Cell-culture laboratories need a CO2 incubator: a bench cabinet that keeps living cells warm and humid under a set share of carbon dioxide. It runs day and night in rooms from 18 °C. Contamination is the users' worst loss, so the chamber is wiped with 70 % ethanol and must sterilise itself overnight, fittings included, with no chemicals to buy. Staff look in many times a day and fetch single dishes, often with one hand full. Neither should cost the whole atmosphere. Excess moisture must gather in one known place. The cabinet can be locked, and no single control fault may overheat it.

It takes CO2 at 1 bar from a hose of 6 mm bore, mains through an IEC 60320 C14 inlet, and has an RJ45 network socket and a changeover alarm contact.

A sheet-metal maker of laboratory equipment will build 1,500 a year. It has no toughening furnace, and its deburring tumbler takes nothing over 300 mm.

| Need | Target or limit |
|---|---|
| Chamber volume | at least 140 L |
| Shelves | three, 8 kg each, movable in steps of 100 mm or less |
| Bench space, door shut | 800 mm wide, 900 mm deep |
| Empty mass | at most 125 kg |
| Atmosphere | 37 °C, 5 % CO2, at least 85 % humidity |
| Water supply | at least 1.2 L |
| Sterilising | kills spores, unattended, within 12 h |
| Touchable case | at most 70 °C |
| Force at any handle | at most 40 N |
| Power | at most 1.6 kW at 230 V |
| Factory cost | at most €3,000 |

---

**Heat decides the layout**

Sterilising comes first, because it sets the materials. Moist heat at 90 °C leaves spores alive, and vapour means chemicals to buy. Dry heat works at 160 °C held for two hours. I aim for 180 °C so that cool corners get there too. Everything inside must then bear 180 °C: stainless steel, glass, silicone and a few plastics such as PPS. These bear 70 % ethanol too.

A water jacket would hold 37 °C very evenly. Round 1.5 m² of chamber wall, a 20 mm layer is 30 L, and 30 kg on top of a 98 kg cabinet breaks the 125 kg limit. It would also boil. A fan inside the chamber needs a plenum of about 100 mm. Taken from the chamber, that leaves 129 L; added behind it, the cabinet grows to 911 mm deep. Both fail. I choose an air jacket with a 20 mm gap, heated by one 1,100 W tubular element.

Outside the jacket go fibre boards, 25 mm thick and 36 mm at the sides. With 0.07 W/mK and 150 K across them, 1.0 m² at 25 mm and 0.66 m² at 36 mm lose about 0.6 kW, so the element can hold 180 °C. Some 40 kg of hot steel takes 2.9 MJ to heat, about an hour at 800 W.

**A hot box in a cool case**

The chamber is 560 x 600 mm inside and 489 mm deep from its flange. It hangs by that flange from six M4 studs in the 2 mm front frame, with two 8 mm fibre layers and insulating stand-offs between. The studs are stainless: six of 8.8 mm² over 16 mm, at 120 K, leak about 6 W. With full shelves some 55 kg hangs there, its centre about 0.23 m behind the studs. The two stud rows are 672 mm apart, so each upper stud pulls about 60 N. Each of the six also carries about 90 N across it, plus some 25 N from the jacket, and the clamped stand-offs should keep that from bending the studs. Their grip after creep at 180 °C and the 1 mm flange's bending must be worked out before release. The jacket shares the front studs and is held at the rear by four M6 screws through 30 mm ceramic spacers.

Cost decides the metals. Polished 304 goes where humid air touches. The case is powder-coated steel, mostly galvanised, 1 mm for panels and door and 2 mm for the frame and base. A stainless case would do nothing for the cells.

At 1,500 a year a drawn chamber pays for its tools, and it gives wipeable corners of 70 mm and 30 mm. The shelf beads stand inwards, so a drawing punch couldn't leave past them. I press them into two flat walls and weld these in flush. The price is 1.7 m of seam a side to grind and polish. Loose racks would avoid it, but they are more pieces to clean.

Six bead rows at 80 mm give five levels for three perforated 304 shelves of 1.5 mm. Under 100 N, the two 15 mm lips alone would see 6,600 N mm / 112 mm³ = 59 MPa, against a yield strength of about 210 MPa. Tall ears at the shelf's rear run under the beads above, so a half-drawn shelf can't tip. On the sixth row a shelf would have no beads above it. With rows 75 mm apart it would just fit in there. At 80 mm its ears would need 557 mm where the chamber's rounded corners leave 546 mm, so it can't go in, and the sixth row only holds down the shelf below.

**Two doors, and a small way in**

One insulated door would drop the whole atmosphere at every look. I put a 5 mm glass door behind it. Polycarbonate softens below 180 °C, and plain glass may crack in fast heating, so the door and its flap's pane are toughened. A flap of 220 x 135 mm in the glass bares 9 % of the mouth and reaches the lowest shelf. Dishes on the two shelves above still cost the whole atmosphere. That stays open: they need flaps too, or the buyer's consent, which isn't in yet. The glass closes on a silicone lip that bends 3.3 mm. A 200 W mat on the outer door's liner keeps dew off it.

For the user with one free hand, the glass door's knob holds two SmCo magnets, and the liner is ferritic 430. With the knob's bolt upright, the glass clings to the outer door and opens with it. With the bolt shut, the hand pulls the magnets off the liner, which I estimate brings the door to 20 to 23 N.

The outer door is 850 mm high, and one central catch would leave its gasket loose at the ends. A lever therefore turns a hub that draws two rods. The crank pins sit at 16 mm radius, so a quarter turn moves each rod 22.6 mm. The rods overlap their keepers by about 19 mm and clear them by about 3 mm when drawn. A tension spring passes over centre halfway and holds the lever at either end. At the stops it pulls 48 N at 9.8 mm, which is 4 N at a grip 117 mm out; friction brings this to about 6.5 N. The lock's flat tail runs in a curved slot. Turned crosswise by the key, it can't leave the slot's round end.

A control column beside the door, for a landscape screen with a body 128 mm wide, would make the cabinet 821 mm wide. The screen goes into a moulded housing on the door's top corner instead.

**Water, gas and faults**

A drawn pan with a spun centre cup stands on the floor. Round the cup, up to its 32 mm rim, it holds 514 cm² x 3.2 cm = 1.6 L. A small fan blows room air through a duct and up a 76 mm steel well that ends under the cup. That spot should be the coolest, so that the excess condenses there; to be tested.

CO2 leaves a 1 mm jet inside a 4 mm bore, which draws chamber air in through side holes. Heating from 37 to 180 °C pushes out about a third of the air, so a breather leads through a sterile filter at the rear.

One processor controls the jacket's heater from a Pt100 and the door's mat from a Pt1000. A second reads the other Pt100 in the same twin probe and can drop a two-pole relay. A separate cut-out, in the jacket's hottest air, opens at 220 °C.

**Making and assembly**

Most sheet parts are laser cut and bent, with open corners and holes clear of the bends. Shelves and rear cover are turret punched, which needs wide webs. Chamber, liner and pan are drawn. Square cut edges can cut a hand, and the large sheets don't fit the tumbler. Their edges are therefore rounded by hand or on a brush machine before bending, and those of drawn parts, such as the water pan's rim, after trimming. The hinge leaves are investment cast, then drilled or reamed where they need holes. Lever, latch knob, catch, feet and control housing are moulded, with draft and cored walls; seals are compression moulded. Pins and gas fittings are turned. Heaters, sensors, relays, supply, valve, fan, lock and filters are bought. So are the glass door and the flap's pane, from a glassworks that toughens them after cutting and drilling.

The duct goes on the base. Chamber, jacket and boards are built onto the front frame, which is then screwed to the base. Rear board, chassis and electrical parts follow, then side panels, feet and lid. The glass is lowered onto its pins, then the finished outer door. The rear cover closes the bay, and the vent filter is pushed on last.

**Check against the brief**

- Volume: met, 161 L to the flange, less beads.
- Shelves: met, 10 kg each, five levels in 80 mm steps, all with beads above them.
- Single dishes: met on the lowest shelf only; the two above need flaps or the buyer's consent.
- Bench space: met, 693 x 811 mm over hinges, key and rear filter.
- Mass: met at the specified 98 kg. The fibre board is dense, and an itemised estimate gives 111 kg, still inside; to be weighed.
- Atmosphere: to be tested.
- Water: met, 1.6 L.
- Sterilising: to be tested; two hours at 180 °C plus heating and cooling.
- Case: estimated at 60 °C on the front edge; to be tested.
- Handles: lever 6.5 N, door up to 23 N; the glass door's knob needs an estimated 650 N mm, or 14 N on each side of its 46 mm. The flap needs about 10 N, but up to 36 N if its seal grips; to be tested.
- Power: met, 1.4 kW.
- Connections: met, with a barb for 6 mm hose, C14 inlet, RJ45 socket and changeover alarm contact.
- Single fault: three separate ways to cut the heat; to be tested. But one misplaced twin probe misleads both processors and leaves only the cut-out, so the second Pt100 needs its own probe.
- Cost: not costed; a priced parts list is due before release. The coated case, air jacket and single tubular heater serve it; toughened glass and the labour of rounding edges add to it.

Weak spot: the heater can be changed only with the jacket off. The jacket must get an opening at the back, with clips and a well that let the heater out through it, or the buyer be asked whether this will do.

design.py (build123d, millimetres) builds the pieces and their assembly, and ends with product, the parts list, where each made piece names the folder of its shop programs. Its other words: bodies: what moves as one, the first standing still; joins: how the copies of a body hold; joints: a tree, each at 0 in the pose drawn; after: joints that move first; holds_by: the pair that keeps a setting, or hand, or load; lifts_off: kept on by its weight, or free to be pulled out; loose: taken away before the rest moves; stops: copies that meet at the end of a range; loops: pins that close a linkage; springs: their two ends; order: each copy with the way it comes from, and how far; show: about six seconds of the product at work; comes_out: pulls right out; along: threaded on before the wire is fixed; carries: the load of its use; yearly: how many are made in a year; spec: the ratings, loads, sizes and flows of such a product; harnesses: wires and cables with their ends, holds and runs, cut to length. Part 1 of 3:

FILE: design.py
"""CO2 incubator, 170 L. The cabinet's sheets share one origin: on the floor, under the middle of the front frame's face."""
from math import cos, dist, radians, sin, tan

from build123d import *


# Cabinet
WIDTH, FLOOR, TOP, BACK = 680, 20, 870, 646
SIDE, MIDDLE = WIDTH / 2, (FLOOR + TOP) / 2
SHEET, STOUT, FRAME_T, PLATE = 1, 1.5, 2, 3  # sheet gauges
RETURN, STRIP_H, STRIP_Z = 34, 90, 62  # panel flanges and rear connection strip
FOOT_D, FOOT_X, FOOT_Y = 52, 298, (30, 616)
FOOT_NUT, FOOT_WEB = 4, 4  # M8 levelling screw with thin nuts
PILOT, SMALL_PILOT, CLINCH = 3.2, 2.7, {3: 4.2, 4: 5.4, 5: 6.4, 8: 10.5}
VENT, VENT_PITCH, VENTS, VENT_Z = (30, 4), (40, 9), (15, 3), (160, 835)
HOOD, HOOD_H, HOOD_WINDOW, VENT_HOLE = 170, 20, 100, 14

# Chamber, jacket and chassis
ROOM_W, ROOM_H, ROOM_DEEP, ROOM_R, ROOM_Z = 560, 600, 505, 70, 495
ROOM_NOSE, DIE_R, ROOM_FLANGE = 30, 5, (604, 690)
ROOM_FLOOR, ROOM_BACK = ROOM_Z - ROOM_H / 2, FRAME_T + ROOM_DEEP
# Thermal break: the chamber's flange stands off the frame and short of its opening, and the glass seal bridges the gap
BREAK_T, BREAK_LAYERS, BREAK_CLEAR, FRAME_CLEAR, STAND_OFF_D = 8, 2, 10, 22, 10
MOUTH_Y = FRAME_T + BREAK_LAYERS * BREAK_T
BEAD_L, BEAD_H, BEAD_PROUD, BEAD_SLOPE, BEAD_Y = 100, 26, 14, 28, (100, 245, 390)
LEVELS = [300 + 80 * i for i in range(6)]  # the top row only holds down: a shelf's ears would foul the chamber's corners there
WALL_L, WALL_H, WALL_R, WALL_AT = 424, 458, 10, (BEAD_Y[1], ROOM_Z)
AIR_GAP, BOARD_T, SIDE_BOARD_T, SPACER_D, SPACER_L = 20, 25, 36, 20, 30
JACKET_W, JACKET_H = ROOM_W + 2 * (AIR_GAP + 2 * SHEET), ROOM_H + 2 * (AIR_GAP + 2 * SHEET)
JACKET_Y, JACKET_BACK, JACKET_FLOOR = MOUTH_Y + SHEET, ROOM_BACK + AIR_GAP + 2 * SHEET, ROOM_Z - JACKET_H / 2
BOARD_Y, SIDE_BOARD_Y, PIN_FOOT, PIN_AT = MOUTH_Y + 9, 9, 12, [(x, y) for x in (-270, 270) for y in (70, 280, 490)]
CHASSIS_W, CHASSIS_Y = 550, JACKET_BACK + SPACER_L + STOUT
HEATER_D, HEATER_Y, HEATER_LEGS, HEATER_FLOOR = 6.5, (45, 516), (205, 70, -70, -205), 110
HEATER_X, HEATER_Z = (ROOM_W + AIR_GAP) / 2 + SHEET, ROOM_FLOOR - SHEET - AIR_GAP / 2
DUCT_W, DUCT_H, DUCT_FOOT, DUCT_Y, DUCT_OUT_D, WELL_D, WELL_Z, FAN, FAN_BORE = 100, 88, 16, 210, 40, 76, 140, 60, 56

# Places on the rear wall, chassis and strip (x, z), and the base's earth (x, y)
SENSOR_AT, NOZZLE_AT, BREATHER_AT, PROBE_AT, FAN_AT = (30, 740), (150, 740), (-90, 740), (0, 630), (0, 68)
CUTOUT_AT, GUARD_AT, RELAY_AT, SUPPLY_AT, PCB_AT = (-90, 806), (-185, 610), (-190, 460), (-190, 280), (90, 440)
EARTHS, JACKET_EARTH, COVER_EARTH, BASE_EARTH, LUG_T = [(-150, 130), (-130, 205), (-70, 60)], (-294, 600), (-50, 128), (-170, 616), 1
INLET_X, NETWORK_X, ALARM_X, VALVE_X = -230, 70, 140, 220
PCB_L, PCB_W, PCB_T, PCB_INSET, PCB_LIFT = 130, 90, 1.6, 5, 10
SWITCH_AT, SWITCH_L, SWITCH_GAP, SWITCH_LEAD_AT = (-220, 100), 38, 2, (110, 50)
LINK_AT, LINK_D, CONDUIT_D, CLAMP_W, CLAMP_WALL, CLAMP_EAR, CLAMP_X, CLAMP_Z = (282, 115), 40, 16, 12, 1.5, 17, 215, 120

# Cable ties, by the way that the bundle runs
MOUNT_H = 4.5
CHASSIS_TIES = {"z": {"m1": (-245, 150), "m2": (-245, 390), "m3": (-245, 540), "m4": (-245, 660), "c1": (90, 340), "c2": (90, 250), "c3": (90, 170), "c4": (50, 550), "d3": (190, 320), "g1": (235, 400)},
                "x": {"m5": (-170, 835), "m6": (200, 835), "m7": (-110, 165), "c5": (-50, 440), "d4": (140, 125)}}
BASE_TIES = {"x": {"p1": (-100, 130)}, "y": {"p2": (110, 230), "p3": (110, 460)}}
DOOR_TIES = {"x": {"e1": (190, 45), "e5": (220, 845), "e6": (-140, 845)}, "z": {"e2": (324, 200), "e3": (324, 480), "e4": (324, 750)}}

# Shelves and pan
SHELF_W, SHELF_DEEP, SHELF_Y, SHELF_LIP, SHELF_RIM, DISH_Y = 557, 448, 244, 15, 10, 90
SHELF_EAR_L, SHELF_EAR_H = 160, 55  # the rims' rear ends run under the beads above, so that a drawn shelf can't tip
PERF_D, PERF_PITCH, PERFS = 10, (21, 18), (24, 22)
PAN_W, PAN_L, PAN_H, PAN_R, PAN_RIM, PAN_NOSE, PAN_Y = 170, 360, 42, 18, 8, 5, 250
CUP_D, CUP_H, DIMPLE_D, DIMPLE_H, DIMPLE_Y = 110, 32, 12, 2, 125

# Glass door, flap and latch
GLASS_W, GLASS_H, GLASS_R, GLASS_T, GLASS_Y = 600, 640, 90, 5, -12
PORT_D, PORT_Z = 10, 520
FLAP_W, FLAP_H, FLAP_R, FLAP_Z, FLAP_GAP = 220, 135, 25, 357, 3.5
FLAP_AXIS, FLAP_HINGE_H, FLAP_BOLT, FLAP_KNOB_X, FLAP_OPEN = (114, -17.5), 55, (11, 18), -80, 110
GLASS_AXIS, GLASS_HINGE_Z, GLASS_OPEN = (308, GLASS_Y), (ROOM_Z - 160, ROOM_Z + 132), 177  # until it meets the open door's gasket
GLASS_SCREW_X, GLASS_SCREW_Z = 10, (-7, 31)
KNOB_X, KNOB_D, KNOB_H, KNOB_BASE, RIB_W, KNOB_Y = -260, 46, 20, 9, 15, GLASS_Y - FRAME_T - 0.6
LATCH_W, LATCH_REACH, BOLT_W, BOLT_L, BOLT_T, BOLT_STEP, TIP_W = 56, 40, 16, 60, 2.5, 2, 14
STOP_R, STOP_D, POST_D = 15, 4, 8.7
MAGNET_D, MAGNET_L, MAGNET_AT, MAGNET_SKIN = 10, 15, 13, 1.2  # two magnets under the face of the knob's rib pull on the door's ferritic liner
GLIDE_W, GLIDE_T = 16, 0.5
CATCH_X, CATCH_W, CATCH_ENDS, CATCH_SCREWS, CATCH_BASE, CATCH_H = -314, 13, (-28, 20), (-19, 15), 4, 24

# Door
DOOR_FACE, DOOR_BACK = -68, -16
DOOR_IN = DOOR_FACE + SHEET
RECESS_W, RECESS_H, RECESS_R, RECESS_DEEP, RECESS_NOSE, DOOR_RETURN = 648, 660, 100, 19, 4, 14
HINGE_AXIS, HINGE_Z, HINGE_H, DOOR_OPEN = (346, -8), (38, 812), 40, 191.75  # until the door's edge meets the side panel
KNUCKLE_R, KNUCKLE_H, WASHER_T, LEAF_L, LEAF_T = 7, 12, 1.5, 39, 5
PIN_D, PIN_SEAT, PIN_TOP, HINGE_SCREW_X, HINGE_SCREW_Z = 8, 7, 38, -26, (10, 30)
MAT_W, MAT_H, MAT_T, MAT_LEAD_X, MAT_LEAD_Z, DOOR_SENSOR_X, DOOR_SENSOR_W, DOOR_SENSOR_IN = 540, 560, 1.5, 70, 135, 20, 10, 60
DOOR_PAD_T, DOOR_PAD_R, BLANKET_T, BLANKET_LAP, NUB_D, NUB_OUT = 12, 5, 6, 8, 3.5, 10.5
DOOR_EARTH, LINER_EARTH = (100, 55), (26, 70)

# Control housing, from the door's top left corner
CORNER_LEG, CORNER_FACE_LEG, CORNER_H, CORNER_R, CORNER_LEAN, CORNER_WALL = 331, 303, 30, 9, 5, 2.5
SCREEN_W, SCREEN_H, SCREEN_AT, LAMP_AT = 116, 87, (88, -86.5), (30, -153.5)
NICHE_L, NICHE_W, NICHE_DEEP, NICHE_AT = 74, 9, 1.5, (198, -121)
CORNER_BOSSES, SCREEN_EARS, SCREEN_BOSS = [(55, -20), (250, -20), (38, -232)], (142, 72), 9
LEAD_AT, LEAD_D = (-240, 812), 30

# Lever and two-point latch
PIVOT_X, PIVOT_Z, LEVER_TURN = -311, 438, 90
LEVER_W, LEVER_TIP_W, LEVER_UP, LEVER_DOWN, NECK_DOWN = 33, 27, 19, 137, 22
LEVER_OUT, LEVER_SLOPE, GRIP_T, LEVER_WALL, LEVER_FILLET, LEVER_GAP = 55, 7, 15, 2.5, 1.5, 0.4
LOCK_DROP, LOCK_D, LOCK_SEAT, LOCK_L, PLUG_D, PLUG_LAND, TAIL = 13, 12, 49.5, 24, 9, 4, (8, 4)
SPINDLE_D, SPINDLE_SEAT, FLATS, CRANK_R, BUSH_FLANGE, CROSS_D, CROSS_Z = 10, 20, 7, 16, 2, 3, 10
CRANK = CRANK_R * sin(radians(LEVER_TURN / 2))
HUB_Y, HUB_PLAY = DOOR_IN + PLATE + BUSH_FLANGE, 0.1  # the hub slips over the flats, and the nut clamps it
ROD_Y, ROD_W, ROD_NECK, ROD_PIN, ROD_RAMP, ROD_ANGLE = HUB_Y + PLATE + 0.2, 14, 10, 6, 12, 20
KEEPER_X, KEEPER_RISE, KEEPER_W, KEEPER_T, KEEPER_FOOT, KEEPER_SCREW = -319, 400, 26, 4, 22, (6, 13)
POST_RISE, ANCHOR_OUT, SPRING_Y = 376, 76, -48.5
CUT = Mode.SUBTRACT
UP = (Align.CENTER, Align.CENTER, Align.MIN)


def front(x, y, z, turn=0):
    """A place whose z points at the user."""
    return Pos(x, y, z) * Rot(90, 0, 0) * Rot(0, 0, turn)


def rear(x, y, z, turn=0):
    """A place whose z points to the back."""
    return Pos(x, y, z) * Rot(-90, 0, 0) * Rot(0, 0, turn)


def behind(at, y, dx=0, dz=0):
    return rear(at[0] + dx, y, at[1] + dz)


def polar(r, angle):
    return r * cos(radians(angle)), r * sin(radians(angle))


def corners(dx, dy):
    return [(i * dx / 2, j * dy / 2) for i in (-1, 1) for j in (-1, 1)]


def drill(places, d, depth=10):
    with Locations(*places):
        Cylinder(d / 2, depth, mode=CUT)


def block(x, y, z, mode=Mode.ADD):
    with Locations((sum(x) / 2, sum(y) / 2, sum(z) / 2)):
        Box(*(abs(b - a) for a, b in (x, y, z)), mode=mode)


def round_bar(d, z0, z1, at=(0, 0), mode=Mode.ADD):
    with Locations((*at, z0)):
        Cylinder(d / 2, z1 - z0, align=UP, mode=mode)


def turned(profile):
    with BuildPart() as part:
        with BuildSketch(Plane.XZ):
            Polygon(*profile, align=None)
        revolve(axis=Axis.Z)
    return part.part


def stepped(*steps, bore=0):
    """Round steps (diameter, from, to) along z."""
    with BuildPart() as part:
        for step in steps:
            round_bar(*step)
        if bore:
            Cylinder(bore / 2, 400, mode=CUT)
    return part.part


def folded(path, t, width):
    """Sheet folded along a mid-plane path in XZ, with an inside radius of one thickness."""
    with BuildPart() as part:
        with BuildSketch(Plane.XZ):
            with BuildLine():
                FilletPolyline(*path, radius=1.5 * t)
            trace(line_width=t)
        extrude(amount=width / 2, both=True)
    return part.part


def tray(length, width, t, east=None, north=None, west=None, south=None):
    """A panel on z = 0. A flange is (height, span) or (height, span, return); a negative height folds down."""
    flanges = (east, north, west, south)
    reach = [size / 2 - 2 * t * bool(flange) for size, flange in zip((length, width) * 2, flanges)]
    with BuildPart() as part:
        block((-reach[2], reach[0]), (-reach[3], reach[1]), (0, t))
        for i, flange in enumerate(flanges):
            if flange:
                height, span, *lip = flange
                wall = reach[i] + 1.5 * t
                end = [(wall, height - t / 2), (wall + t / 2 - lip[0], height - t / 2)] if lip else [(wall, height + t * (height < 0))]
                add(Rot(0, 0, 90 * i) * folded([(reach[i] - t, t / 2), (wall, t / 2), *end], t, span))
    return part.part


def drawn_face(length, width, corner, depth, nose, mouth, outer=False):
    """All that lies above the inner or the outer face of a drawn pan, whose flange has its top on z = 0."""
    t = SHEET * outer
    with BuildPart() as part:
        with BuildSketch(Plane.XY.offset(-t)):
            RectangleRounded(length + 2 * t, width + 2 * t, corner + t)
        extrude(amount=-depth)
        fillet(part.edges().group_by(Axis.Z)[0], nose + t)
        rim = part.edges().group_by(Axis.Z)[-1]
        block((-length / 2 - 150, length / 2 + 150), (-width / 2 - 200, width / 2 + 200), (-t, 30))
        fillet([edge for edge in part.edges() if any((edge.center() - other.center()).length < 0.01 for other in rim)], mouth + SHEET - t)
    return part.part


def drawn(form, outline):
    with BuildPart() as part:
        add(drawn_face(*form, outer=True))
        add(drawn_face(*form), mode=CUT)
        block((-999, 999), (-999, 999), (0, 40), CUT)
        extrude(outline, 600, both=True, mode=Mode.INTERSECT)
    return part.part


def outline(length, width, r, at=(0, 0)):
    with BuildSketch() as sketch:
        with Locations(at):
            RectangleRounded(length, width, r)
    return sketch.sketch


def box_corners(length, width, r, at=(0, 0)):
    return [[at[0] + i * length / 2, at[1] + j * width / 2, r] for i, j in ((-1, -1), (1, -1), (1, 1), (-1, 1))]


def ring(section, length, width, r):
    """A section (outward, z) run round a rounded rectangle."""
    with BuildPart() as part:
        with BuildSketch(Plane.XZ.offset(width / 2 - r)) as start:
            Polygon(*[(length / 2 + u, z) for u, z in section], align=None)
        sweep(start.sketch, outline(length, width, r).wire())
    return part.part


# Fixings that several pieces share
DECK, PANEL_IN = FLOOR + FRAME_T, FRAME_T + SHEET
FEET = [(x, y) for x in (-FOOT_X, FOOT_X) for y in FOOT_Y]
STUD_AT = [(x, ROOM_Z + dz) for x in (-250, 0, 250) for dz in (-336, 336)]
STUDS = [behind(at, 0) for at in STUD_AT]
SILL_SCREWS = [front(x, 0, FLOOR + 16) for x in (-160, 160)]
LID_SCREWS = [front(x, 0, TOP - 12) for x in (-160, 160)]
COVER_SCREWS = [rear(x, BACK + SHEET, z) for x in (-323, 323) for z in (125, 490, 830)] + [rear(0, BACK + SHEET, TOP - 12)]
CHASSIS_SCREWS = [Pos(x, CHASSIS_Y + 11, FLOOR) * Rot(180, 0, 0) for x in (-160, 0, 160)]
DUCT_SCREWS = [Pos(way * (DUCT_W + DUCT_FOOT) / 2, y, FLOOR) * Rot(180, 0, 0) for way in (-1, 1) for y in (260, 500)]
SPACER_AT = corners(240, 400)
JACKET_STUDS = [rear(x, JACKET_BACK, ROOM_Z + z) for x, z in SPACER_AT]
UNIT_EARS = ((SUPPLY_AT, 47, 0), (RELAY_AT, 0, 27), (CUTOUT_AT, 15, 0), (SENSOR_AT, 28, 0), (GUARD_AT, 30, 0), (PROBE_AT, 13, 0))
UNIT_SCREWS = [behind(at, CHASSIS_Y + SHEET, i * dx, i * dz) for at, dx, dz in UNIT_EARS for i in (-1, 1)]
CLAMPS = [Location(Plane((CHASSIS_W / 2, CHASSIS_Y + 12, CLAMP_Z), (0, 0, -1), (1, 0, 0))), rear(CLAMP_X, DOOR_IN + 1, LINK_AT[1], -90)]
CLAMP_SCREW, CLAMP_STUD = [clamp * Pos(CLAMP_EAR, 0, z) for clamp, z in zip(CLAMPS, (CLAMP_WALL, -1))]
FAN_SCREWS = [behind(FAN_AT, CHASSIS_Y + 15, *at) for at in corners(50, 50)]
SOCKET_SCREWS = [rear(x + i * dx, BACK + FRAME_T, STRIP_Z + i * dz) for x, dx, dz in ((INLET_X, 0, 20), (NETWORK_X, 17, 0), (ALARM_X, 14, 0)) for i in (-1, 1)]
PCB_HOLES = corners(PCB_L - 2 * PCB_INSET, PCB_W - 2 * PCB_INSET)
PCB_POSTS = [behind(PCB_AT, CHASSIS_Y - STOUT, *at) for at in PCB_HOLES]
PCB_Y = CHASSIS_Y - STOUT + PCB_LIFT
TERMINALS = [(x, ROOM_Z + HEATER_LEGS[0]) for x in (-HEATER_X, HEATER_X)]
HINGE_BOLTS = [(HINGE_AXIS[0] + HINGE_SCREW_X, z + dz) for z in HINGE_Z for dz in HINGE_SCREW_Z]
GLASS_BOLTS = [(GLASS_AXIS[0] + GLASS_SCREW_X, z + dz) for z in GLASS_HINGE_Z for dz in GLASS_SCREW_Z]
KEEPER_BOLTS = [(KEEPER_X + i * KEEPER_SCREW[0], MIDDLE + j * (KEEPER_RISE - KEEPER_SCREW[1])) for i in (-1, 1) for j in (-1, 1)]
CATCH_BOLTS = [(CATCH_X, ROOM_Z + dz) for dz in CATCH_SCREWS]
FLAP_BOLTS = [(FLAP_AXIS[0] + FLAP_BOLT[0], FLAP_Z + i * FLAP_BOLT[1]) for i in (-1, 1)]
LINER_SCREWS = [rear(x, DOOR_BACK, z) for x in (-280, 0, 280) for z in (FLOOR + 8, TOP - 8)]
CORNER = front(-SIDE, DOOR_FACE, TOP)
CORNER_SCREWS = [rear(x - SIDE, DOOR_IN, TOP + z) for x, z in CORNER_BOSSES]
PIVOT = front(PIVOT_X, DOOR_FACE, PIVOT_Z)
CRANKS = [(PIVOT_X - CRANK, PIVOT_Z + CRANK), (PIVOT_X + CRANK, PIVOT_Z - CRANK)]
POSTS, ANCHOR = [(KEEPER_X, MIDDLE + POST_RISE), (KEEPER_X, MIDDLE - POST_RISE)], (PIVOT_X + ANCHOR_OUT, PIVOT_Z)


def across(points, y=0):
    return [front(x, y, z) for x, z in points]


def round_mouth(clear):
    return ROOM_W + 2 * clear, ROOM_H + 2 * clear, ROOM_R + clear


# Cabinet
def make_base():
    span = WIDTH - 2 * RETURN - 2
    with BuildPart() as part:
        add(Pos(0, (FRAME_T + BACK) / 2, FLOOR) * tray(WIDTH, BACK - FRAME_T, FRAME_T, north=(STRIP_H, span), south=(28, span)))
        drill([Pos(x, y, FLOOR) for x, y in FEET], 9)
        drill(SILL_SCREWS, PILOT)
        drill(CHASSIS_SCREWS + DUCT_SCREWS, 4.5)
        drill([Pos(*BASE_EARTH, FLOOR)], 4)
        drill(SOCKET_SCREWS, SMALL_PILOT)
        drill([rear(ALARM_X, BACK, STRIP_Z)], 16)
        drill([rear(VALVE_X, BACK, STRIP_Z)], 10.5)
        for x, size in ((INLET_X, (48, 28)), (NETWORK_X, (22, 18))):
            extrude(rear(x, BACK, STRIP_Z) * outline(*size, 1), 5, both=True, mode=CUT)
    return part.part


def make_front_frame():
    with BuildPart() as part:
        with BuildSketch(Plane.XZ):
            add(outline(WIDTH, TOP - FLOOR, 2, (0, MIDDLE)))
            add(outline(*round_mouth(FRAME_CLEAR), (0, ROOM_Z)), mode=CUT)
        extrude(amount=-FRAME_T)
        drill(STUDS, 4)
        drill(SILL_SCREWS + LID_SCREWS + across(GLASS_BOLTS + KEEPER_BOLTS + CATCH_BOLTS), 4.5)
        drill(across(HINGE_BOLTS), 5.5)
        drill(across([SWITCH_AT]), 12.5)
        drill(across([LINK_AT]), LINK_D)
    return part.part


def side_panel(way, nuts):
    deep, high = BACK - FRAME_T, TOP - SHEET - DECK
    upright = (RETURN, high - 4 * SHEET)
    with BuildPart() as part:
        add(Pos(-SIDE, FRAME_T + deep / 2, DECK + high / 2) * (Plane.YZ * tray(deep, high, SHEET, upright, (24, deep - 4 * SHEET), upright, (64, deep - 12))))
        if way > 0:
            mirror(about=Plane.YZ, mode=Mode.REPLACE)
        drill([Pos(way * FOOT_X, y, DECK) for y in FOOT_Y], CLINCH[8])
        drill(COVER_SCREWS, PILOT)
        for size, points in nuts.items():
            drill(across(points), CLINCH[size])
    return part.part


def make_left_panel():
    return side_panel(-1, {4: KEEPER_BOLTS + CATCH_BOLTS})


def make_right_panel():
    return side_panel(1, {4: GLASS_BOLTS, 5: HINGE_BOLTS})


def make_lid():
    flange = (-20, WIDTH - 2 * RETURN - 2)
    with BuildPart() as part:
        add(Pos(0, (FRAME_T + BACK) / 2, TOP - SHEET) * tray(WIDTH, BACK - FRAME_T, SHEET, north=flange, south=flange))
        drill(LID_SCREWS + COVER_SCREWS[-1:], PILOT)
    return part.part


def make_rear_cover():
    with BuildPart() as part:
        with BuildSketch(Plane.XZ.offset(-BACK)):
            with Locations((0, FLOOR + STRIP_H - 4)):
                Rectangle(WIDTH, TOP - FLOOR - STRIP_H + 4, align=(Align.CENTER, Align.MIN))
            with Locations(*[(0, z) for z in VENT_Z]), GridLocations(*VENT_PITCH, *VENTS):
                SlotOverall(*VENT, mode=CUT)
            with Locations(SENSOR_AT):
                Rectangle(HOOD_WINDOW, HOOD_WINDOW, mode=CUT)
        extrude(amount=-SHEET)
        drill(COVER_SCREWS, 4.5)
        drill([behind(COVER_EARTH, BACK)], 4)
        drill([behind(BREATHER_AT, BACK)], VENT_HOLE)
    return part.part


def make_sensor_hood():
    high = HOOD - 30
    return tray(HOOD, high, SHEET, *[(HOOD_H, size - 4 * SHEET) for size in (high, HOOD) * 2])


FOOT_H, FOOT_BOSS = FLOOR - FOOT_NUT, FLOOR - 2 * FOOT_NUT
FOOT_SOLE, FOOT_FILLET = 3.5, 1.6


def make_foot():
    r = FOOT_D / 2
    with BuildPart() as part:
        add(turned([(4.2, 0), (r - 3, 0), (r - 0.6, 2.5), (r, FOOT_H), (r - 3, FOOT_H), (r - 3.6, FOOT_SOLE), (10.5, FOOT_SOLE), (10.2, FOOT_BOSS), (4.2, FOOT_BOSS)]))
        fillet(part.edges().filter_by_position(Axis.Z, FOOT_SOLE - 0.1, FOOT_SOLE + 0.1), FOOT_FILLET)
        with BuildSketch():  # keys the head of the levelling screw
            RegularPolygon(6.65, 6, major_radius=False)
        extrude(amount=FOOT_BOSS - FOOT_WEB, taper=0.7, mode=CUT)
    return part.part


def make_chassis():
    high, edge = TOP - SHEET - DECK, 4 * STOUT
    with BuildPart() as part:
        add(rear(0, CHASSIS_Y - STOUT, DECK + high / 2) * tray(CHASSIS_W, high, STOUT, *[(22, size - edge) for size in (high, CHASSIS_W) * 2]))
        drill(CHASSIS_SCREWS, PILOT)
        drill(JACKET_STUDS, 7, 80)
        drill([*UNIT_SCREWS, *FAN_SCREWS, CLAMP_SCREW], SMALL_PILOT, 40)
        drill(PCB_POSTS, CLINCH[3])
        for at, d in ((SENSOR_AT, 27), (NOZZLE_AT, 12), (BREATHER_AT, 12), (PROBE_AT, 8), (CUTOUT_AT, 8), (FAN_AT, FAN_BORE), (SWITCH_LEAD_AT, 18), *[(at, 4) for at in EARTHS]):
            drill([behind(at, CHASSIS_Y)], d)
    return part.part


# Chamber and jacket
ROOM, ROOM_DRAW = front(0, MOUTH_Y, ROOM_Z), ROOM_BACK - MOUTH_Y
ROOM_FORM = (ROOM_W, ROOM_H, ROOM_R, ROOM_DRAW, ROOM_NOSE, DIE_R)
ROOM_HOLES, STUD_HOLE = [(SENSOR_AT, 32), (NOZZLE_AT, 10.2), (BREATHER_AT, 10.2), (PROBE_AT, 12)], 5
WINDOW_AT = (WALL_AT[1] - ROOM_Z, MOUTH_Y - WALL_AT[0])
LOCATOR_PROFILE = [(DIMPLE_D / 2 + 1.5, 0), (DIMPLE_D / 2 + 1.5, 0.5), (DIMPLE_D / 2, DIMPLE_H)]


def bead(inset):
    """A shelf bead that hangs under z = 0, with its ledge on y = 0; inset gives its hollow side."""
    with BuildPart() as part:
        with BuildSketch(Plane.XZ.offset(inset)):
            SlotOverall(BEAD_L - 3 * inset, 2 * (BEAD_PROUD + SHEET) - 3 * inset)
        extrude(amount=BEAD_H - 2 * inset, taper=BEAD_SLOPE)
        fillet(part.edges().group_by(Axis.Y)[-1], 3 - inset)
        split(bisect_by=Plane.XY, keep=Keep.BOTTOM)
    return part.part


def wall_face(outer=False):
    """All that lies above the hollow or the raised face of a side wall."""
    with BuildPart() as part:
        block((-WALL_L, WALL_L), (-WALL_H, WALL_H), (-SHEET * outer, 30))
        with Locations(*[(y - WALL_AT[0], z - WALL_AT[1]) for y in BEAD_Y for z in LEVELS]):
            add(bead(0 if outer else SHEET))
    return part.part


def make_side_wall():
    # No machine here expands beads in a drawn shell: they are pressed into flat walls, which are welded in flush and polished
    with BuildPart() as part:
        add(wall_face(outer=True))
        add(wall_face(), mode=CUT)
        extrude(outline(WALL_L - 0.1, WALL_H - 0.1, WALL_R), 25, both=True, mode=Mode.INTERSECT)
    return part.part


def make_chamber():
    with BuildPart() as part:
        add(drawn(ROOM_FORM, outline(*ROOM_FLANGE, 20)))
        drill([Pos(x, z - ROOM_Z) for x, z in STUD_AT], STUD_HOLE)
        for (x, z), d in ROOM_HOLES:
            drill([Pos(x, z - ROOM_Z, -ROOM_DRAW)], d)
        extrude(Plane.YZ * outline(WALL_H, WALL_L, WALL_R, WINDOW_AT), ROOM_W, both=True, mode=CUT)
    return part.part


def make_pan_locator():
    return turned([(0, 0), *LOCATOR_PROFILE, (0, DIMPLE_H)])


def make_jacket():
    top, flange = JACKET_H / 2 - SHEET / 2, ROOM_FLANGE[1] / 2
    mouth, back = JACKET_Y + SHEET / 2, JACKET_BACK - SHEET / 2
    with BuildPart() as part:
        add(Pos(0, 0, ROOM_Z) * Rot(0, 0, 90) * folded([(mouth, flange), (mouth, top), (back, top), (back, -top), (mouth, -top), (mouth, -flange)], SHEET, JACKET_W))
        drill([behind(at, JACKET_Y) for at in STUD_AT], STUD_HOLE)
        drill(JACKET_STUDS, 6.1)
        drill([Pos(0, PAN_Y, JACKET_FLOOR)], WELL_D + 0.2)
        for at, d in ((SENSOR_AT, 27), *[(at, 8) for at in (NOZZLE_AT, BREATHER_AT, PROBE_AT, CUTOUT_AT)], *[(at, 10.5) for at in TERMINALS]):
            drill([behind(at, JACKET_BACK)], d)
    return part.part


def make_jacket_side():
    deep = JACKET_BACK - JACKET_Y - 2 * SHEET
    return tray(deep, JACKET_H - 2 * SHEET, SHEET, north=(14, deep), south=(14, deep))


DUCT_L, WELL_H = CHASSIS_Y - STOUT - 0.5 - DUCT_Y, ROOM_FLOOR - SHEET - 0.1 - WELL_Z


def make_cooling_duct():
    """Leads the fan's air along the base, outside the insulation, and blows it up the well."""
    wall = (DUCT_H, DUCT_L - 4 * SHEET, -DUCT_FOOT - SHEET)
    with BuildPart() as part:
        add(tray(DUCT_W, DUCT_L, SHEET, east=wall, west=wall, south=(DUCT_H - 0.5, DUCT_W - 4 * SHEET)))
        drill([Pos(0, PAN_Y - DUCT_Y - DUCT_L / 2)], DUCT_OUT_D)
        drill([Pos(screw.position.X, screw.position.Y - DUCT_Y - DUCT_L / 2, DUCT_H) for screw in DUCT_SCREWS], PILOT)
    return part.part


def make_cooling_well():
    """Bares the chamber's floor to the cool air under the centre cup, and nowhere else."""
    return stepped((WELL_D, 0, WELL_H), bore=WELL_D - 2 * SHEET)


def make_heater_clip():
    with BuildPart() as part:
        add(folded([(14, SHEET / 2), (0, SHEET / 2), (0, AIR_GAP - 2)], SHEET, 30))
        with BuildSketch(Plane.YZ):
            with Locations((-15, AIR_GAP / 2)):
                SlotCenterToCenter(30, HEATER_D + 0.1)
        extrude(amount=SHEET, both=True, mode=CUT)
    return part.part


def insulation(length, width, holes=(), t=BOARD_T):
    with BuildPart() as part:
        with BuildSketch():
            Rectangle(length, width)
            for at, d in holes:
                with Locations(at):
                    Circle(d / 2, mode=CUT)
        extrude(amount=t)
    return part.part


BOARD_W, BOARD_L, BOARD_MID = JACKET_W + 2 * SIDE_BOARD_T, JACKET_BACK - BOARD_Y, (JACKET_BACK + BOARD_Y) / 2
FLOOR_HOLES = [((0, PAN_Y - BOARD_MID), WELL_D + 1), *[((x, y - BOARD_MID), PIN_FOOT) for x, y in PIN_AT]]
REAR_HOLES = [((x, z - ROOM_Z), d) for (x, z), d in [(SENSOR_AT, 28), *[(at, 10) for at in (NOZZLE_AT, BREATHER_AT, PROBE_AT, CUTOUT_AT)], (JACKET_EARTH, 60), *[(at, 24) for at in TERMINALS]]]
REAR_HOLES += [(at, SPACER_D) for at in SPACER_AT]
BREAK_SIZE = (JACKET_W, ROOM_FLANGE[1] + 14, 10)
# The door's pads leave room for the rods and the spring on the left, and for the screen's cable on the right and above (x, z)
DOOR_PAD = [(-294, 160), (308, 160), (308, 830), (-160, 830), (-215, 785), (-294, 785), (-294, 480), (-280, 471), (-218, 454), (-218, 422), (-280, 405), (-294, 360)]
BLANKET_SIZE = (RECESS_W + 2 * BLANKET_LAP, RECESS_H + 2 * BLANKET_LAP, RECESS_R + BLANKET_LAP)


def make_side_insulation():
    return insulation(JACKET_BACK - SIDE_BOARD_Y, JACKET_H, t=SIDE_BOARD_T)


def make_top_insulation():
    return insulation(BOARD_W, BOARD_L)


def make_floor_insulation():
    return insulation(BOARD_W, BOARD_L, FLOOR_HOLES)


def make_rear_insulation():
    return insulation(BOARD_W, JACKET_H + 2 * BOARD_T, REAR_HOLES)


def make_thermal_break():
    with BuildPart() as part:
        with BuildSketch():
            RectangleRounded(*BREAK_SIZE)
            RectangleRounded(*round_mouth(BREAK_CLEAR), mode=CUT)
        extrude(amount=BREAK_T)
        drill([Pos(x, z - ROOM_Z) for x, z in STUD_AT], STAND_OFF_D + 1, 4 * BREAK_T)
    return part.part


def make_door_insulation():
    with BuildPart() as part:
        with BuildSketch() as sketch:
            Polygon(*DOOR_PAD, align=None)
            fillet(sketch.vertices(), DOOR_PAD_R)
        extrude(amount=DOOR_PAD_T)
    return part.part


def make_door_blanket():
    """Covers the liner's whole recess, and holds the heater mat against it."""
    with BuildPart() as part:
        extrude(outline(*BLANKET_SIZE), BLANKET_T)
    return part.part


# Gas mixing nozzle: z runs from the sealing face to the back
MIX_D, MIX_L, NOZZLE_D, COLLAR_D, COLLAR_T, NOZZLE_TAIL, JET_D, JET_L, TUBE_D, TUBE_BORE, TUBE_L, TUBE_SEAT = 4, 30, 8, 19, 3, 14, 2, 28, 6, 5, 62, 8
NOZZLE_NOSE, SUCTION_Z, SUCTION_D, SEAL_T, BRAZE_GAP, RELIEF = -MIX_L - COLLAR_T + 1, -10, 2.5, 1, 0.1, 1.5
NOZZLE_PROFILE = [(NOZZLE_D / 2 - 0.5, NOZZLE_NOSE), (NOZZLE_D / 2, NOZZLE_NOSE + 0.5), (NOZZLE_D / 2, -COLLAR_T), (0.6 * COLLAR_D, -COLLAR_T), (0.6 * COLLAR_D, 0), (5, 0), (5, NOZZLE_TAIL - 0.8), (4.2, NOZZLE_TAIL)]
FITTING_Y = ROOM_BACK - 0.8 * SEAL_T  # the fittings squeeze their washers by a fifth
VENT_TUBE_L = round(BACK - 1 - FITTING_Y - NOZZLE_TAIL + TUBE_SEAT)


def fitting(profile):
    """Turned from hexagon bar; it screws in from the chamber, into a nut that is welded behind the wall."""
    with BuildPart() as part:
        add(turned(profile))
        with BuildSketch():
            RegularPolygon(COLLAR_D / 2, 6, major_radius=False)
        extrude(amount=50, both=True, mode=Mode.INTERSECT)
        add(stepped((COLLAR_D, 0, RELIEF), bore=8.6), mode=CUT)
        round_bar(TUBE_D + BRAZE_GAP, NOZZLE_TAIL - TUBE_SEAT, NOZZLE_TAIL, mode=CUT)
    return part.part


def make_nozzle():
    with BuildPart() as part:
        add(fitting([(0, NOZZLE_NOSE), *NOZZLE_PROFILE, (0, NOZZLE_TAIL)]))
        round_bar(MIX_D, NOZZLE_NOSE, NOZZLE_NOSE + MIX_L, mode=CUT)
        round_bar(JET_D + BRAZE_GAP, NOZZLE_NOSE, NOZZLE_TAIL, mode=CUT)
        drill([Pos(0, 0, SUCTION_Z) * Rot(0, 90, 0)], SUCTION_D)
    return part.part


def make_breather():
    # The chamber breathes through the vent tube and a sterile filter outside the rear cover
    return fitting([(TUBE_BORE / 2, -COLLAR_T), *NOZZLE_PROFILE[3:], (TUBE_BORE / 2, NOZZLE_TAIL)])


def make_jet_pipe():
    return stepped((JET_D, 0, JET_L), bore=1)


def make_gas_tube():
    return stepped((TUBE_D, 0, TUBE_L), bore=TUBE_BORE)


def make_vent_tube():
    return stepped((TUBE_D, 0, VENT_TUBE_L), bore=TUBE_BORE)


def make_sealing_washer():
    return stepped((COLLAR_D - 1, 0, SEAL_T), bore=10)


# Shelves and pan
PAN_FORM = (PAN_W, PAN_L, PAN_R, PAN_H - SHEET, PAN_NOSE, 4)


def perforations():
    (dx, dy), (columns, rows) = PERF_PITCH, PERFS
    return [((i - (columns - 0.5) / 2 + j % 2 / 2) * dx, (j - (rows - 1) / 2) * dy) for j in range(rows) for i in range(columns)]


def make_shelf():
    rim, lip = (SHELF_EAR_H, SHELF_DEEP - 4 * STOUT), (-SHELF_LIP, ROOM_W - 2 * BEAD_PROUD - 6)
    with BuildPart() as part:
        add(tray(SHELF_W, SHELF_DEEP, STOUT, rim, lip, rim, lip))
        block((-SHELF_W, SHELF_W), (-SHELF_DEEP, rim[1] / 2 - SHELF_EAR_L), (SHELF_RIM, 2 * SHELF_EAR_H), CUT)
        drill([Pos(at) for at in perforations()], PERF_D)
    return part.part


def pan_notches(inset):
    r, high = DIMPLE_D / 2 + 4 - inset / 2, DIMPLE_H + 0.3 + SHEET - inset
    return [Pos(0, way * DIMPLE_Y, -PAN_H) * turned([(0, 0), (r + 1.5 * high, 0), (r, high), (0, high)]) for way in (-1, 1)]


def make_water_pan():
    with BuildPart() as part:
        add(drawn(PAN_FORM, outline(PAN_W + 2 * PAN_RIM, PAN_L + 2 * PAN_RIM, PAN_R + PAN_RIM)))
        add(pan_notches(0))
        add(pan_notches(SHEET), mode=CUT)
    return part.part


def make_centre_cup():
    with BuildPart() as part:
        Cylinder(CUP_D / 2, CUP_H, align=UP)
        fillet(part.edges().sort_by(Axis.Z)[0], PAN_NOSE + SHEET)
        offset(amount=-SHEET, openings=part.faces().sort_by(Axis.Z)[-1])
    return part.part


# Seals, as sections (outward, z); each lip is drawn as free, into the face that it presses
GLASS_SEAL = [(7, -MOUTH_Y), (BREAK_CLEAR, -MOUTH_Y), (9.5, 0), (FRAME_CLEAR - 1.5, 0), (FRAME_CLEAR - 1.5, -FRAME_T), (FRAME_CLEAR, -FRAME_T), (FRAME_CLEAR, 0), (27, 0), (27, 1.5), (9.5, 2),
              (2.2, 10.3), (1.5, 9.7), (7, 2.5)]
DOOR_GASKET = [(7.5, 0), (14.5, 0), (14.5, 1.5), (12.5, 2.5), (12.5, 9), (7, 17.8), (5.5, 17.8), (10, 9), (10, 2.5), (7.5, 1.5)]
FLAP_SEAL = [(-6.5, -1.5), (-2, -1.5), (-0.4, 0), (0.8, 3.5), (0.1, 3.8), (-1.2, 0.6), (1 - FLAP_GAP, 0.6), (1 - FLAP_GAP, GLASS_T), (3.5, GLASS_T), (3.5, GLASS_T + 1), (1, GLASS_T + 2),
             (-9, GLASS_T + 1.5), (-9, GLASS_T), (-FLAP_GAP, GLASS_T), (-FLAP_GAP, 0), (-6.5, 0)]
NUBS = [(i * x, j * y) for i, j in corners(2, 2) for x, y in (
    *[(RECESS_W / 2 + NUB_OUT, y) for y in (72, 216)], *[(x, RECESS_H / 2 + NUB_OUT) for x in (72, 216)],
    [size / 2 - RECESS_R + polar(RECESS_R + NUB_OUT, 45)[0] for size in (RECESS_W, RECESS_H)])]


def make_glass_seal():
    return ring(GLASS_SEAL, ROOM_W, ROOM_H, ROOM_R)


def make_door_gasket():
    r = NUB_D / 2
    with BuildPart() as part:
        add(ring(DOOR_GASKET, RECESS_W, RECESS_H, RECESS_R))
        with Locations(*NUBS):  # barbed nubs, pushed through the liner
            add(turned([(0, 0.5), (r, 0.5), (r, -SHEET), (r + 0.6, -SHEET), (1, -5), (0, -5)]))
    return part.part


def make_flap_seal():
    return ring(FLAP_SEAL, FLAP_W, FLAP_H, FLAP_R)


def make_port_plug():
    r = PORT_D / 2
    return turned([(0, -1), (r - 0.6, -1), (r + 0.5, 1), (r + 0.5, GLASS_T), (r + 3, GLASS_T), (r + 3, GLASS_T + 2.5), (0, GLASS_T + 3)])


# Glass door, flap and latch
def make_glass_door():
    with BuildPart() as part:
        with BuildSketch():
            RectangleRounded(GLASS_W, GLASS_H, GLASS_R)
            add(outline(FLAP_W, FLAP_H, FLAP_R, (0, FLAP_Z - ROOM_Z)), mode=CUT)
        extrude(amount=GLASS_T)
        drill([Pos(0, PORT_Z - ROOM_Z)], PORT_D, 20)
        drill([Pos(x, z - ROOM_Z) for x, z in FLAP_BOLTS], 5, 20)
    return part.part


def make_flap_pane():
    with BuildPart() as part:
        extrude(outline(FLAP_W - 2 * FLAP_GAP, FLAP_H - 2 * FLAP_GAP, FLAP_R - FLAP_GAP), GLASS_T)
        drill([Pos(FLAP_KNOB_X, 0)], 6, 20)
    return part.part


PULL_D, PULL_NECK, PULL_H, PULL_HEAD, PULL_THREAD, PULL_BORE = 32, 18, 18, 7, 9, 12
PULL_PROFILE = [(PULL_NECK / 2 - 0.5, 0), (PULL_NECK / 2, 0.5), (PULL_NECK / 2, PULL_H - PULL_HEAD - 1), (PULL_D / 2 - 1, PULL_H - PULL_HEAD), (PULL_D / 2, PULL_H - PULL_HEAD + 1),
                (PULL_D / 2, PULL_H - 1), (PULL_D / 2 - 1, PULL_H)]


def make_flap_knob():
    return turned([(0, PULL_BORE), (2.1, PULL_BORE), (2.1, PULL_THREAD), (2.5, PULL_THREAD), (2.5, 0), *PULL_PROFILE, (0, PULL_H)])


def make_latch_plate():
    with BuildPart() as part:
        with BuildSketch() as sketch:
            Circle(LATCH_W / 2)
            Rectangle(LATCH_REACH, LATCH_W, align=(Align.MAX, Align.CENTER))
            fillet(sketch.vertices().group_by(Axis.X)[0], 3)
        extrude(amount=FRAME_T)
        drill([Pos()], POST_D)
        drill([Pos(polar(STOP_R, -45))], STOP_D)
    return part.part


def make_bolt():
    neck, joggle = LATCH_REACH + 6, 12
    with BuildPart() as part:
        add(folded([(BOLT_W / 2, BOLT_T / 2), (joggle - neck, BOLT_T / 2), (-neck, BOLT_T / 2 + BOLT_STEP), (-BOLT_L, BOLT_T / 2 + BOLT_STEP)], BOLT_T, BOLT_W))
        with BuildSketch() as sketch:
            Circle(BOLT_W / 2)
            Rectangle(neck + 1.5, BOLT_W, align=(Align.MAX, Align.CENTER))
            Rectangle(BOLT_L, TIP_W, align=(Align.MAX, Align.CENTER))
            fillet(sketch.vertices().group_by(Axis.X)[0], 2)
            Circle(4.5, mode=CUT)
        extrude(amount=10, mode=Mode.INTERSECT)
    return part.part


def make_latch_knob():
    r, wall, head = KNOB_D / 2, 2.5, KNOB_H - 0.9
    with BuildPart() as rib:
        extrude(outline(RIB_W + 1, 2 * KNOB_D, 1), KNOB_H, taper=1.5)
        add(turned([(0, 0), (r - 0.1, 0), (r - 0.7, KNOB_H - 3), (r - 4, KNOB_H), (0, KNOB_H)]), mode=Mode.INTERSECT)
    with BuildPart() as part:
        add(turned([(0, 0), (r, 0), (r - 0.3, KNOB_BASE - 1), (r - 1.3, KNOB_BASE), (r - 2.5, KNOB_BASE), (r - 3.5, KNOB_BASE - 1), (0, KNOB_BASE - 1)]))
        add(rib.part)
        with BuildSketch():  # the right pocket's wall meets the stop pin at both ends of the turn
            Circle(r - wall)
            Rectangle(2 * (polar(STOP_R, 45)[0] - STOP_D / 2) - 0.1, KNOB_D, mode=CUT)
        extrude(amount=KNOB_BASE - 1 - wall, taper=1, mode=CUT)
        with BuildSketch():
            Circle(BOLT_W / 2 + 0.05)
            Rectangle(KNOB_D, BOLT_W + 0.1, align=(Align.MAX, Align.CENTER))
        extrude(amount=BOLT_T, mode=CUT)
        with BuildSketch() as pockets:
            SlotCenterToCenter(2 * MAGNET_AT, MAGNET_D + 0.7, rotation=90)
            Circle(7.6, mode=CUT)
            fillet([v for v in pockets.vertices() if abs(v.Y) < 7 and abs(v.X) > 1], 1)
        extrude(amount=KNOB_H - MAGNET_SKIN, taper=0.7, mode=CUT)
        add(turned([(0, 0), (4.65, 0), (4.45, head - 2.27), (6.72, head), (6.8, KNOB_H), (0, KNOB_H)]), mode=CUT)
    return part.part


def catch_gap():
    """The room under the hook, with the ramp that draws the glass in."""
    grip = BOLT_T + BOLT_STEP - KNOB_Y
    with BuildPart() as part:
        with BuildSketch(Plane.YZ.offset(-CATCH_W)):
            Polygon((-TIP_W / 2, CATCH_BASE), (8, CATCH_BASE), (8, grip + 2.5), (-2, grip), (-TIP_W / 2, grip), align=None)
        extrude(amount=2 * CATCH_W)
    return part.part


def make_catch():
    low, high = CATCH_ENDS
    with BuildPart() as part:
        extrude(outline(CATCH_W, high - low, 1.5, (0, (low + high) / 2)), CATCH_BASE, taper=1)
        with BuildSketch(Plane.XY.offset(CATCH_BASE)) as sketch:
            Polygon((-6.2, low + 1), (6.2, low + 1), (6.2, -14), (3.8, 4), (-3.8, 4), (-6.2, -14), align=None)
            fillet(sketch.vertices(), 1.5)
        extrude(amount=CATCH_H - CATCH_BASE, taper=0.7)
        with BuildSketch(Plane.YZ):
            Polygon((low, CATCH_BASE + 2), (-14, CATCH_H), (low, CATCH_H), align=None)
        extrude(amount=CATCH_W, both=True, mode=CUT)
        add(catch_gap(), mode=CUT)
        with BuildSketch(Plane.XY.offset(CATCH_H)):
            Polygon((-3.6, -13), (3.6, -13), (2, 1.5), (-2, 1.5), align=None)
        extrude(amount=-1, mode=CUT)
        extrude(Pos(0, -10.8, CATCH_H) * outline(6.4, 3.8, 1), CATCH_BASE - CATCH_H, taper=1, mode=CUT)
        drill([Pos(0, y) for y in CATCH_SCREWS], 4.5)
        add(Pos(0, CATCH_SCREWS[0]) * turned([(0, CATCH_BASE), (4.2, CATCH_BASE), (4.5, CATCH_H), (0, CATCH_H)]), mode=CUT)
    return part.part


# Lift-off hinges, about their pins
KNUCKLE_Z = (KNUCKLE_H + WASHER_T, HINGE_H)
LEAF_Y = -HINGE_AXIS[1]
LEAF_SCREWS = [front(HINGE_SCREW_X, LEAF_Y - LEAF_T, z) for z in HINGE_SCREW_Z]
DOOR_LEAF_SCREWS = [rear(HINGE_SCREW_X, LEAF_T - LEAF_Y, z) for z in HINGE_SCREW_Z]
PIN_PROFILE = [(PIN_SEAT / 2 - 0.3, 1), (PIN_SEAT / 2 + 0.015, 2), (PIN_SEAT / 2 + 0.015, KNUCKLE_H), (PIN_D / 2 - 0.04, KNUCKLE_H), (PIN_D / 2 - 0.04, PIN_TOP - 2.5), (PIN_D / 2 - 1, PIN_TOP)]


def make_cabinet_leaf(drilled=True):
    with BuildPart() as part:
        block((-LEAF_L, -KNUCKLE_R - 1), (LEAF_Y - LEAF_T, LEAF_Y), (0, HINGE_H))
        block((-LEAF_L, 0), (LEAF_Y - LEAF_T, LEAF_Y), (0, KNUCKLE_H))
        round_bar(2 * KNUCKLE_R, 0, KNUCKLE_H)
        if drilled:
            round_bar(PIN_SEAT, 0, KNUCKLE_H, mode=CUT)
            with Locations(*LEAF_SCREWS):
                CounterSinkHole(2.75, 5.6, 2 * LEAF_T, 90)
    return part.part


def make_door_leaf(drilled=True):
    with BuildPart() as part:
        block((-LEAF_L, -KNUCKLE_R - 0.5), (-LEAF_Y, LEAF_T - LEAF_Y), (0, HINGE_H))
        block((-LEAF_L, 0), (-LEAF_Y, LEAF_T - LEAF_Y), KNUCKLE_Z)
        round_bar(2 * KNUCKLE_R, *KNUCKLE_Z)
        if drilled:
            round_bar(PIN_D, 0, HINGE_H, mode=CUT)
            with Locations(*DOOR_LEAF_SCREWS):
                CounterSinkHole(2.75, 5.6, 2 * LEAF_T, 90)
    return part.part


GLASS_LEAF_L, GLASS_LEAF_T = 42, 4
GLASS_LEAF_SCREWS = [front(GLASS_SCREW_X, -GLASS_Y - GLASS_LEAF_T, z) for z in GLASS_SCREW_Z]

def make_frame_leaf(drilled=True):
    with BuildPart() as part:
        block((1, GLASS_SCREW_X + 7), (-GLASS_Y - GLASS_LEAF_T, -GLASS_Y), (-14, HINGE_H - 2))
        block((1, KNUCKLE_R - 1), (0, -GLASS_Y), (0, KNUCKLE_H))
        round_bar(2 * KNUCKLE_R, 0, KNUCKLE_H)
        if drilled:
            round_bar(PIN_SEAT, 0, KNUCKLE_H, mode=CUT)
            drill(GLASS_LEAF_SCREWS, 4.5)
    return part.part


def make_glass_leaf(drilled=True):
    with BuildPart() as part:
        block((-GLASS_LEAF_L, -KNUCKLE_R - 1), (-GLASS_LEAF_T, 0), (-KNUCKLE_H, HINGE_H))
        block((-GLASS_LEAF_L, 0), (-GLASS_LEAF_T, 0), KNUCKLE_Z)
        round_bar(2 * KNUCKLE_R, *KNUCKLE_Z)
        if drilled:
            round_bar(PIN_D, 0, HINGE_H, mode=CUT)
    return part.part


def make_hinge_pin():
    return turned([(0, 1), *PIN_PROFILE, (0, PIN_TOP)])


HINGE_PLATE_W, HINGE_PLATE_T = 30, 5
HINGE_PLATE_HOLES = [(HINGE_AXIS[0] + HINGE_SCREW_X - SIDE + SHEET, z) for z in HINGE_SCREW_Z]


def make_hinge_plate():
    with BuildPart() as part:
        block((-HINGE_PLATE_W, 0), (0, HINGE_H), (0, HINGE_PLATE_T))
        drill([Pos(at) for at in HINGE_PLATE_HOLES], 5, 4 * HINGE_PLATE_T)
    return part.part


# Door
RECESS = rear(0, DOOR_BACK, ROOM_Z)
RECESS_FORM = (RECESS_W, RECESS_H, RECESS_R, RECESS_DEEP, RECESS_NOSE, RECESS_NOSE)
KEEPER_WINDOW = (KEEPER_W + 10, KEEPER_T + 8)
LINER_WINDOWS = [((KEEPER_X + 1.5, ROOM_Z - MIDDLE + way * (KEEPER_RISE + KEEPER_T / 2)), KEEPER_WINDOW, 2) for way in (-1, 1)]
LINER_NOTCHES = [((SIDE, ROOM_Z - z - HINGE_H / 2), (2 * (SIDE - HINGE_AXIS[0] + LEAF_L + 1), HINGE_H + 2), 2) for z in HINGE_Z]  # the liner comes off the hung door
LINER_HOLES = [((screw.position.X, ROOM_Z - screw.position.Z), 4.5) for screw in LINER_SCREWS] + [(at, NUB_D) for at in NUBS] + [((LINK_AT[0], ROOM_Z - LINK_AT[1]), LINK_D)]


def lock_slot():
    """The spindle's hole, and the keyhole slot that the lock's flat tail passes only when unlocked. Its ends stop the lever."""
    with BuildSketch() as sketch:
        with BuildLine(mode=Mode.PRIVATE) as arc:
            CenterArc((0, 0), LOCK_DROP + 0.25, -90, LEVER_TURN + 10.3)
        SlotArc(arc.wire(), TAIL[1] + 1.3)
        with Locations((0.25, -LOCK_DROP)):
            Circle(PLUG_D / 2 + 0.25)
        Circle(SPINDLE_D / 2 + 1)
    return sketch.sketch


def make_door_skin():
    high, deep = TOP - FLOOR, DOOR_BACK - DOOR_FACE
    side, end = (deep, high - 4 * SHEET), (deep - SHEET, WIDTH - 4 * SHEET, DOOR_RETURN)
    with BuildPart() as part:
        add(rear(0, DOOR_FACE, MIDDLE) * tray(WIDTH, high, SHEET, side, end, side, end))
        extrude(PIVOT * lock_slot(), 2, both=True, mode=CUT)
        drill(LINER_SCREWS, PILOT)
        drill(CORNER_SCREWS, 4.5)
        drill(across([LEAD_AT], DOOR_FACE), LEAD_D)
    return part.part


def make_door_liner():
    with BuildPart() as part:
        add(drawn(RECESS_FORM, outline(WIDTH - 2 * SHEET - 0.6, TOP - FLOOR - 2, 2, (0, ROOM_Z - MIDDLE))))
        for at, size, r in LINER_WINDOWS + LINER_NOTCHES:
            extrude(outline(*size, r, at), -2 * SHEET, mode=CUT)
        for at, d in LINER_HOLES:
            drill([Pos(at)], d)
    return part.part


def corner_body(wall=0):
    """The control housing's outside, or with a wall its room."""
    with BuildPart() as part:
        for z in (0, CORNER_H - wall):
            edge, leg = CORNER_LEAN * z / CORNER_H + wall, CORNER_LEG + (CORNER_FACE_LEG - CORNER_LEG) * z / CORNER_H - 1.7 * wall
            with BuildSketch(Plane.XY.offset(z)) as sketch:
                Polygon((edge, -edge), (edge, edge - leg), (leg - edge, -edge), align=None)
                fillet(sketch.vertices(), CORNER_R - wall - z / 15)
        loft(ruled=True)
    return part.part


def make_control_housing():
    ceiling = CORNER_H - CORNER_WALL
    ears = [(SCREEN_AT[0] + x, SCREEN_AT[1] + y) for x, y in corners(*SCREEN_EARS)]
    with BuildPart() as niche:
        extrude(Pos(NICHE_AT) * Rot(0, 0, 45) * outline(NICHE_L, NICHE_W, 1), CORNER_H)
        add(Pos(0, 0, -NICHE_DEEP) * corner_body(), mode=CUT)
    with BuildPart() as hollow:
        add(corner_body(CORNER_WALL))
        fillet(hollow.edges().group_by(Axis.Z)[-1], CORNER_WALL / 2)
    with BuildPart() as part:
        add(corner_body())
        fillet(part.edges().group_by(Axis.Z)[-1], 2)
        add(hollow.part, mode=CUT)
        for places, z, bore in ((CORNER_BOSSES, 0, 3.6), (ears, ceiling - SCREEN_BOSS, 3)):
            with Locations(*places):
                add(turned([(bore / 2, z), (1.2 * bore, z), (1.2 * bore + 0.3, ceiling), (bore / 2 - (ceiling - z) / 100, ceiling)]))
        extrude(Pos(0, 0, ceiling) * outline(SCREEN_W, SCREEN_H, 0.5, SCREEN_AT), CORNER_WALL, mode=CUT)
        round_bar(3.1, ceiling, CORNER_H, LAMP_AT, CUT)
        add(niche.part, mode=CUT)
    return part.part


# Lever and latch: the lever's origin is its pivot, on the door's face
CROSS = Pos(0, 0, CROSS_Z) * Rot(0, 90, 0)
LEVER_FACE = Plane((0, LEVER_UP, LEVER_OUT), x_dir=(1, 0, 0), z_dir=(0, -sin(radians(LEVER_SLOPE)), cos(radians(LEVER_SLOPE))))


def lever_outline(inset=0):
    wide, tip = LEVER_W / 2 - inset, LEVER_TIP_W / 2 - inset
    with BuildSketch() as sketch:
        Polygon((wide, LEVER_UP - inset), (-wide, LEVER_UP - inset), (-wide, -NECK_DOWN - 8), (-tip, inset - LEVER_DOWN), (tip, inset - LEVER_DOWN), (wide, -NECK_DOWN - 8), align=None)
        fillet(sketch.vertices().group_by(Axis.Y)[-1], 14 - inset)
        fillet(sketch.vertices().group_by(Axis.Y)[0], 9 - inset)
    return sketch.sketch
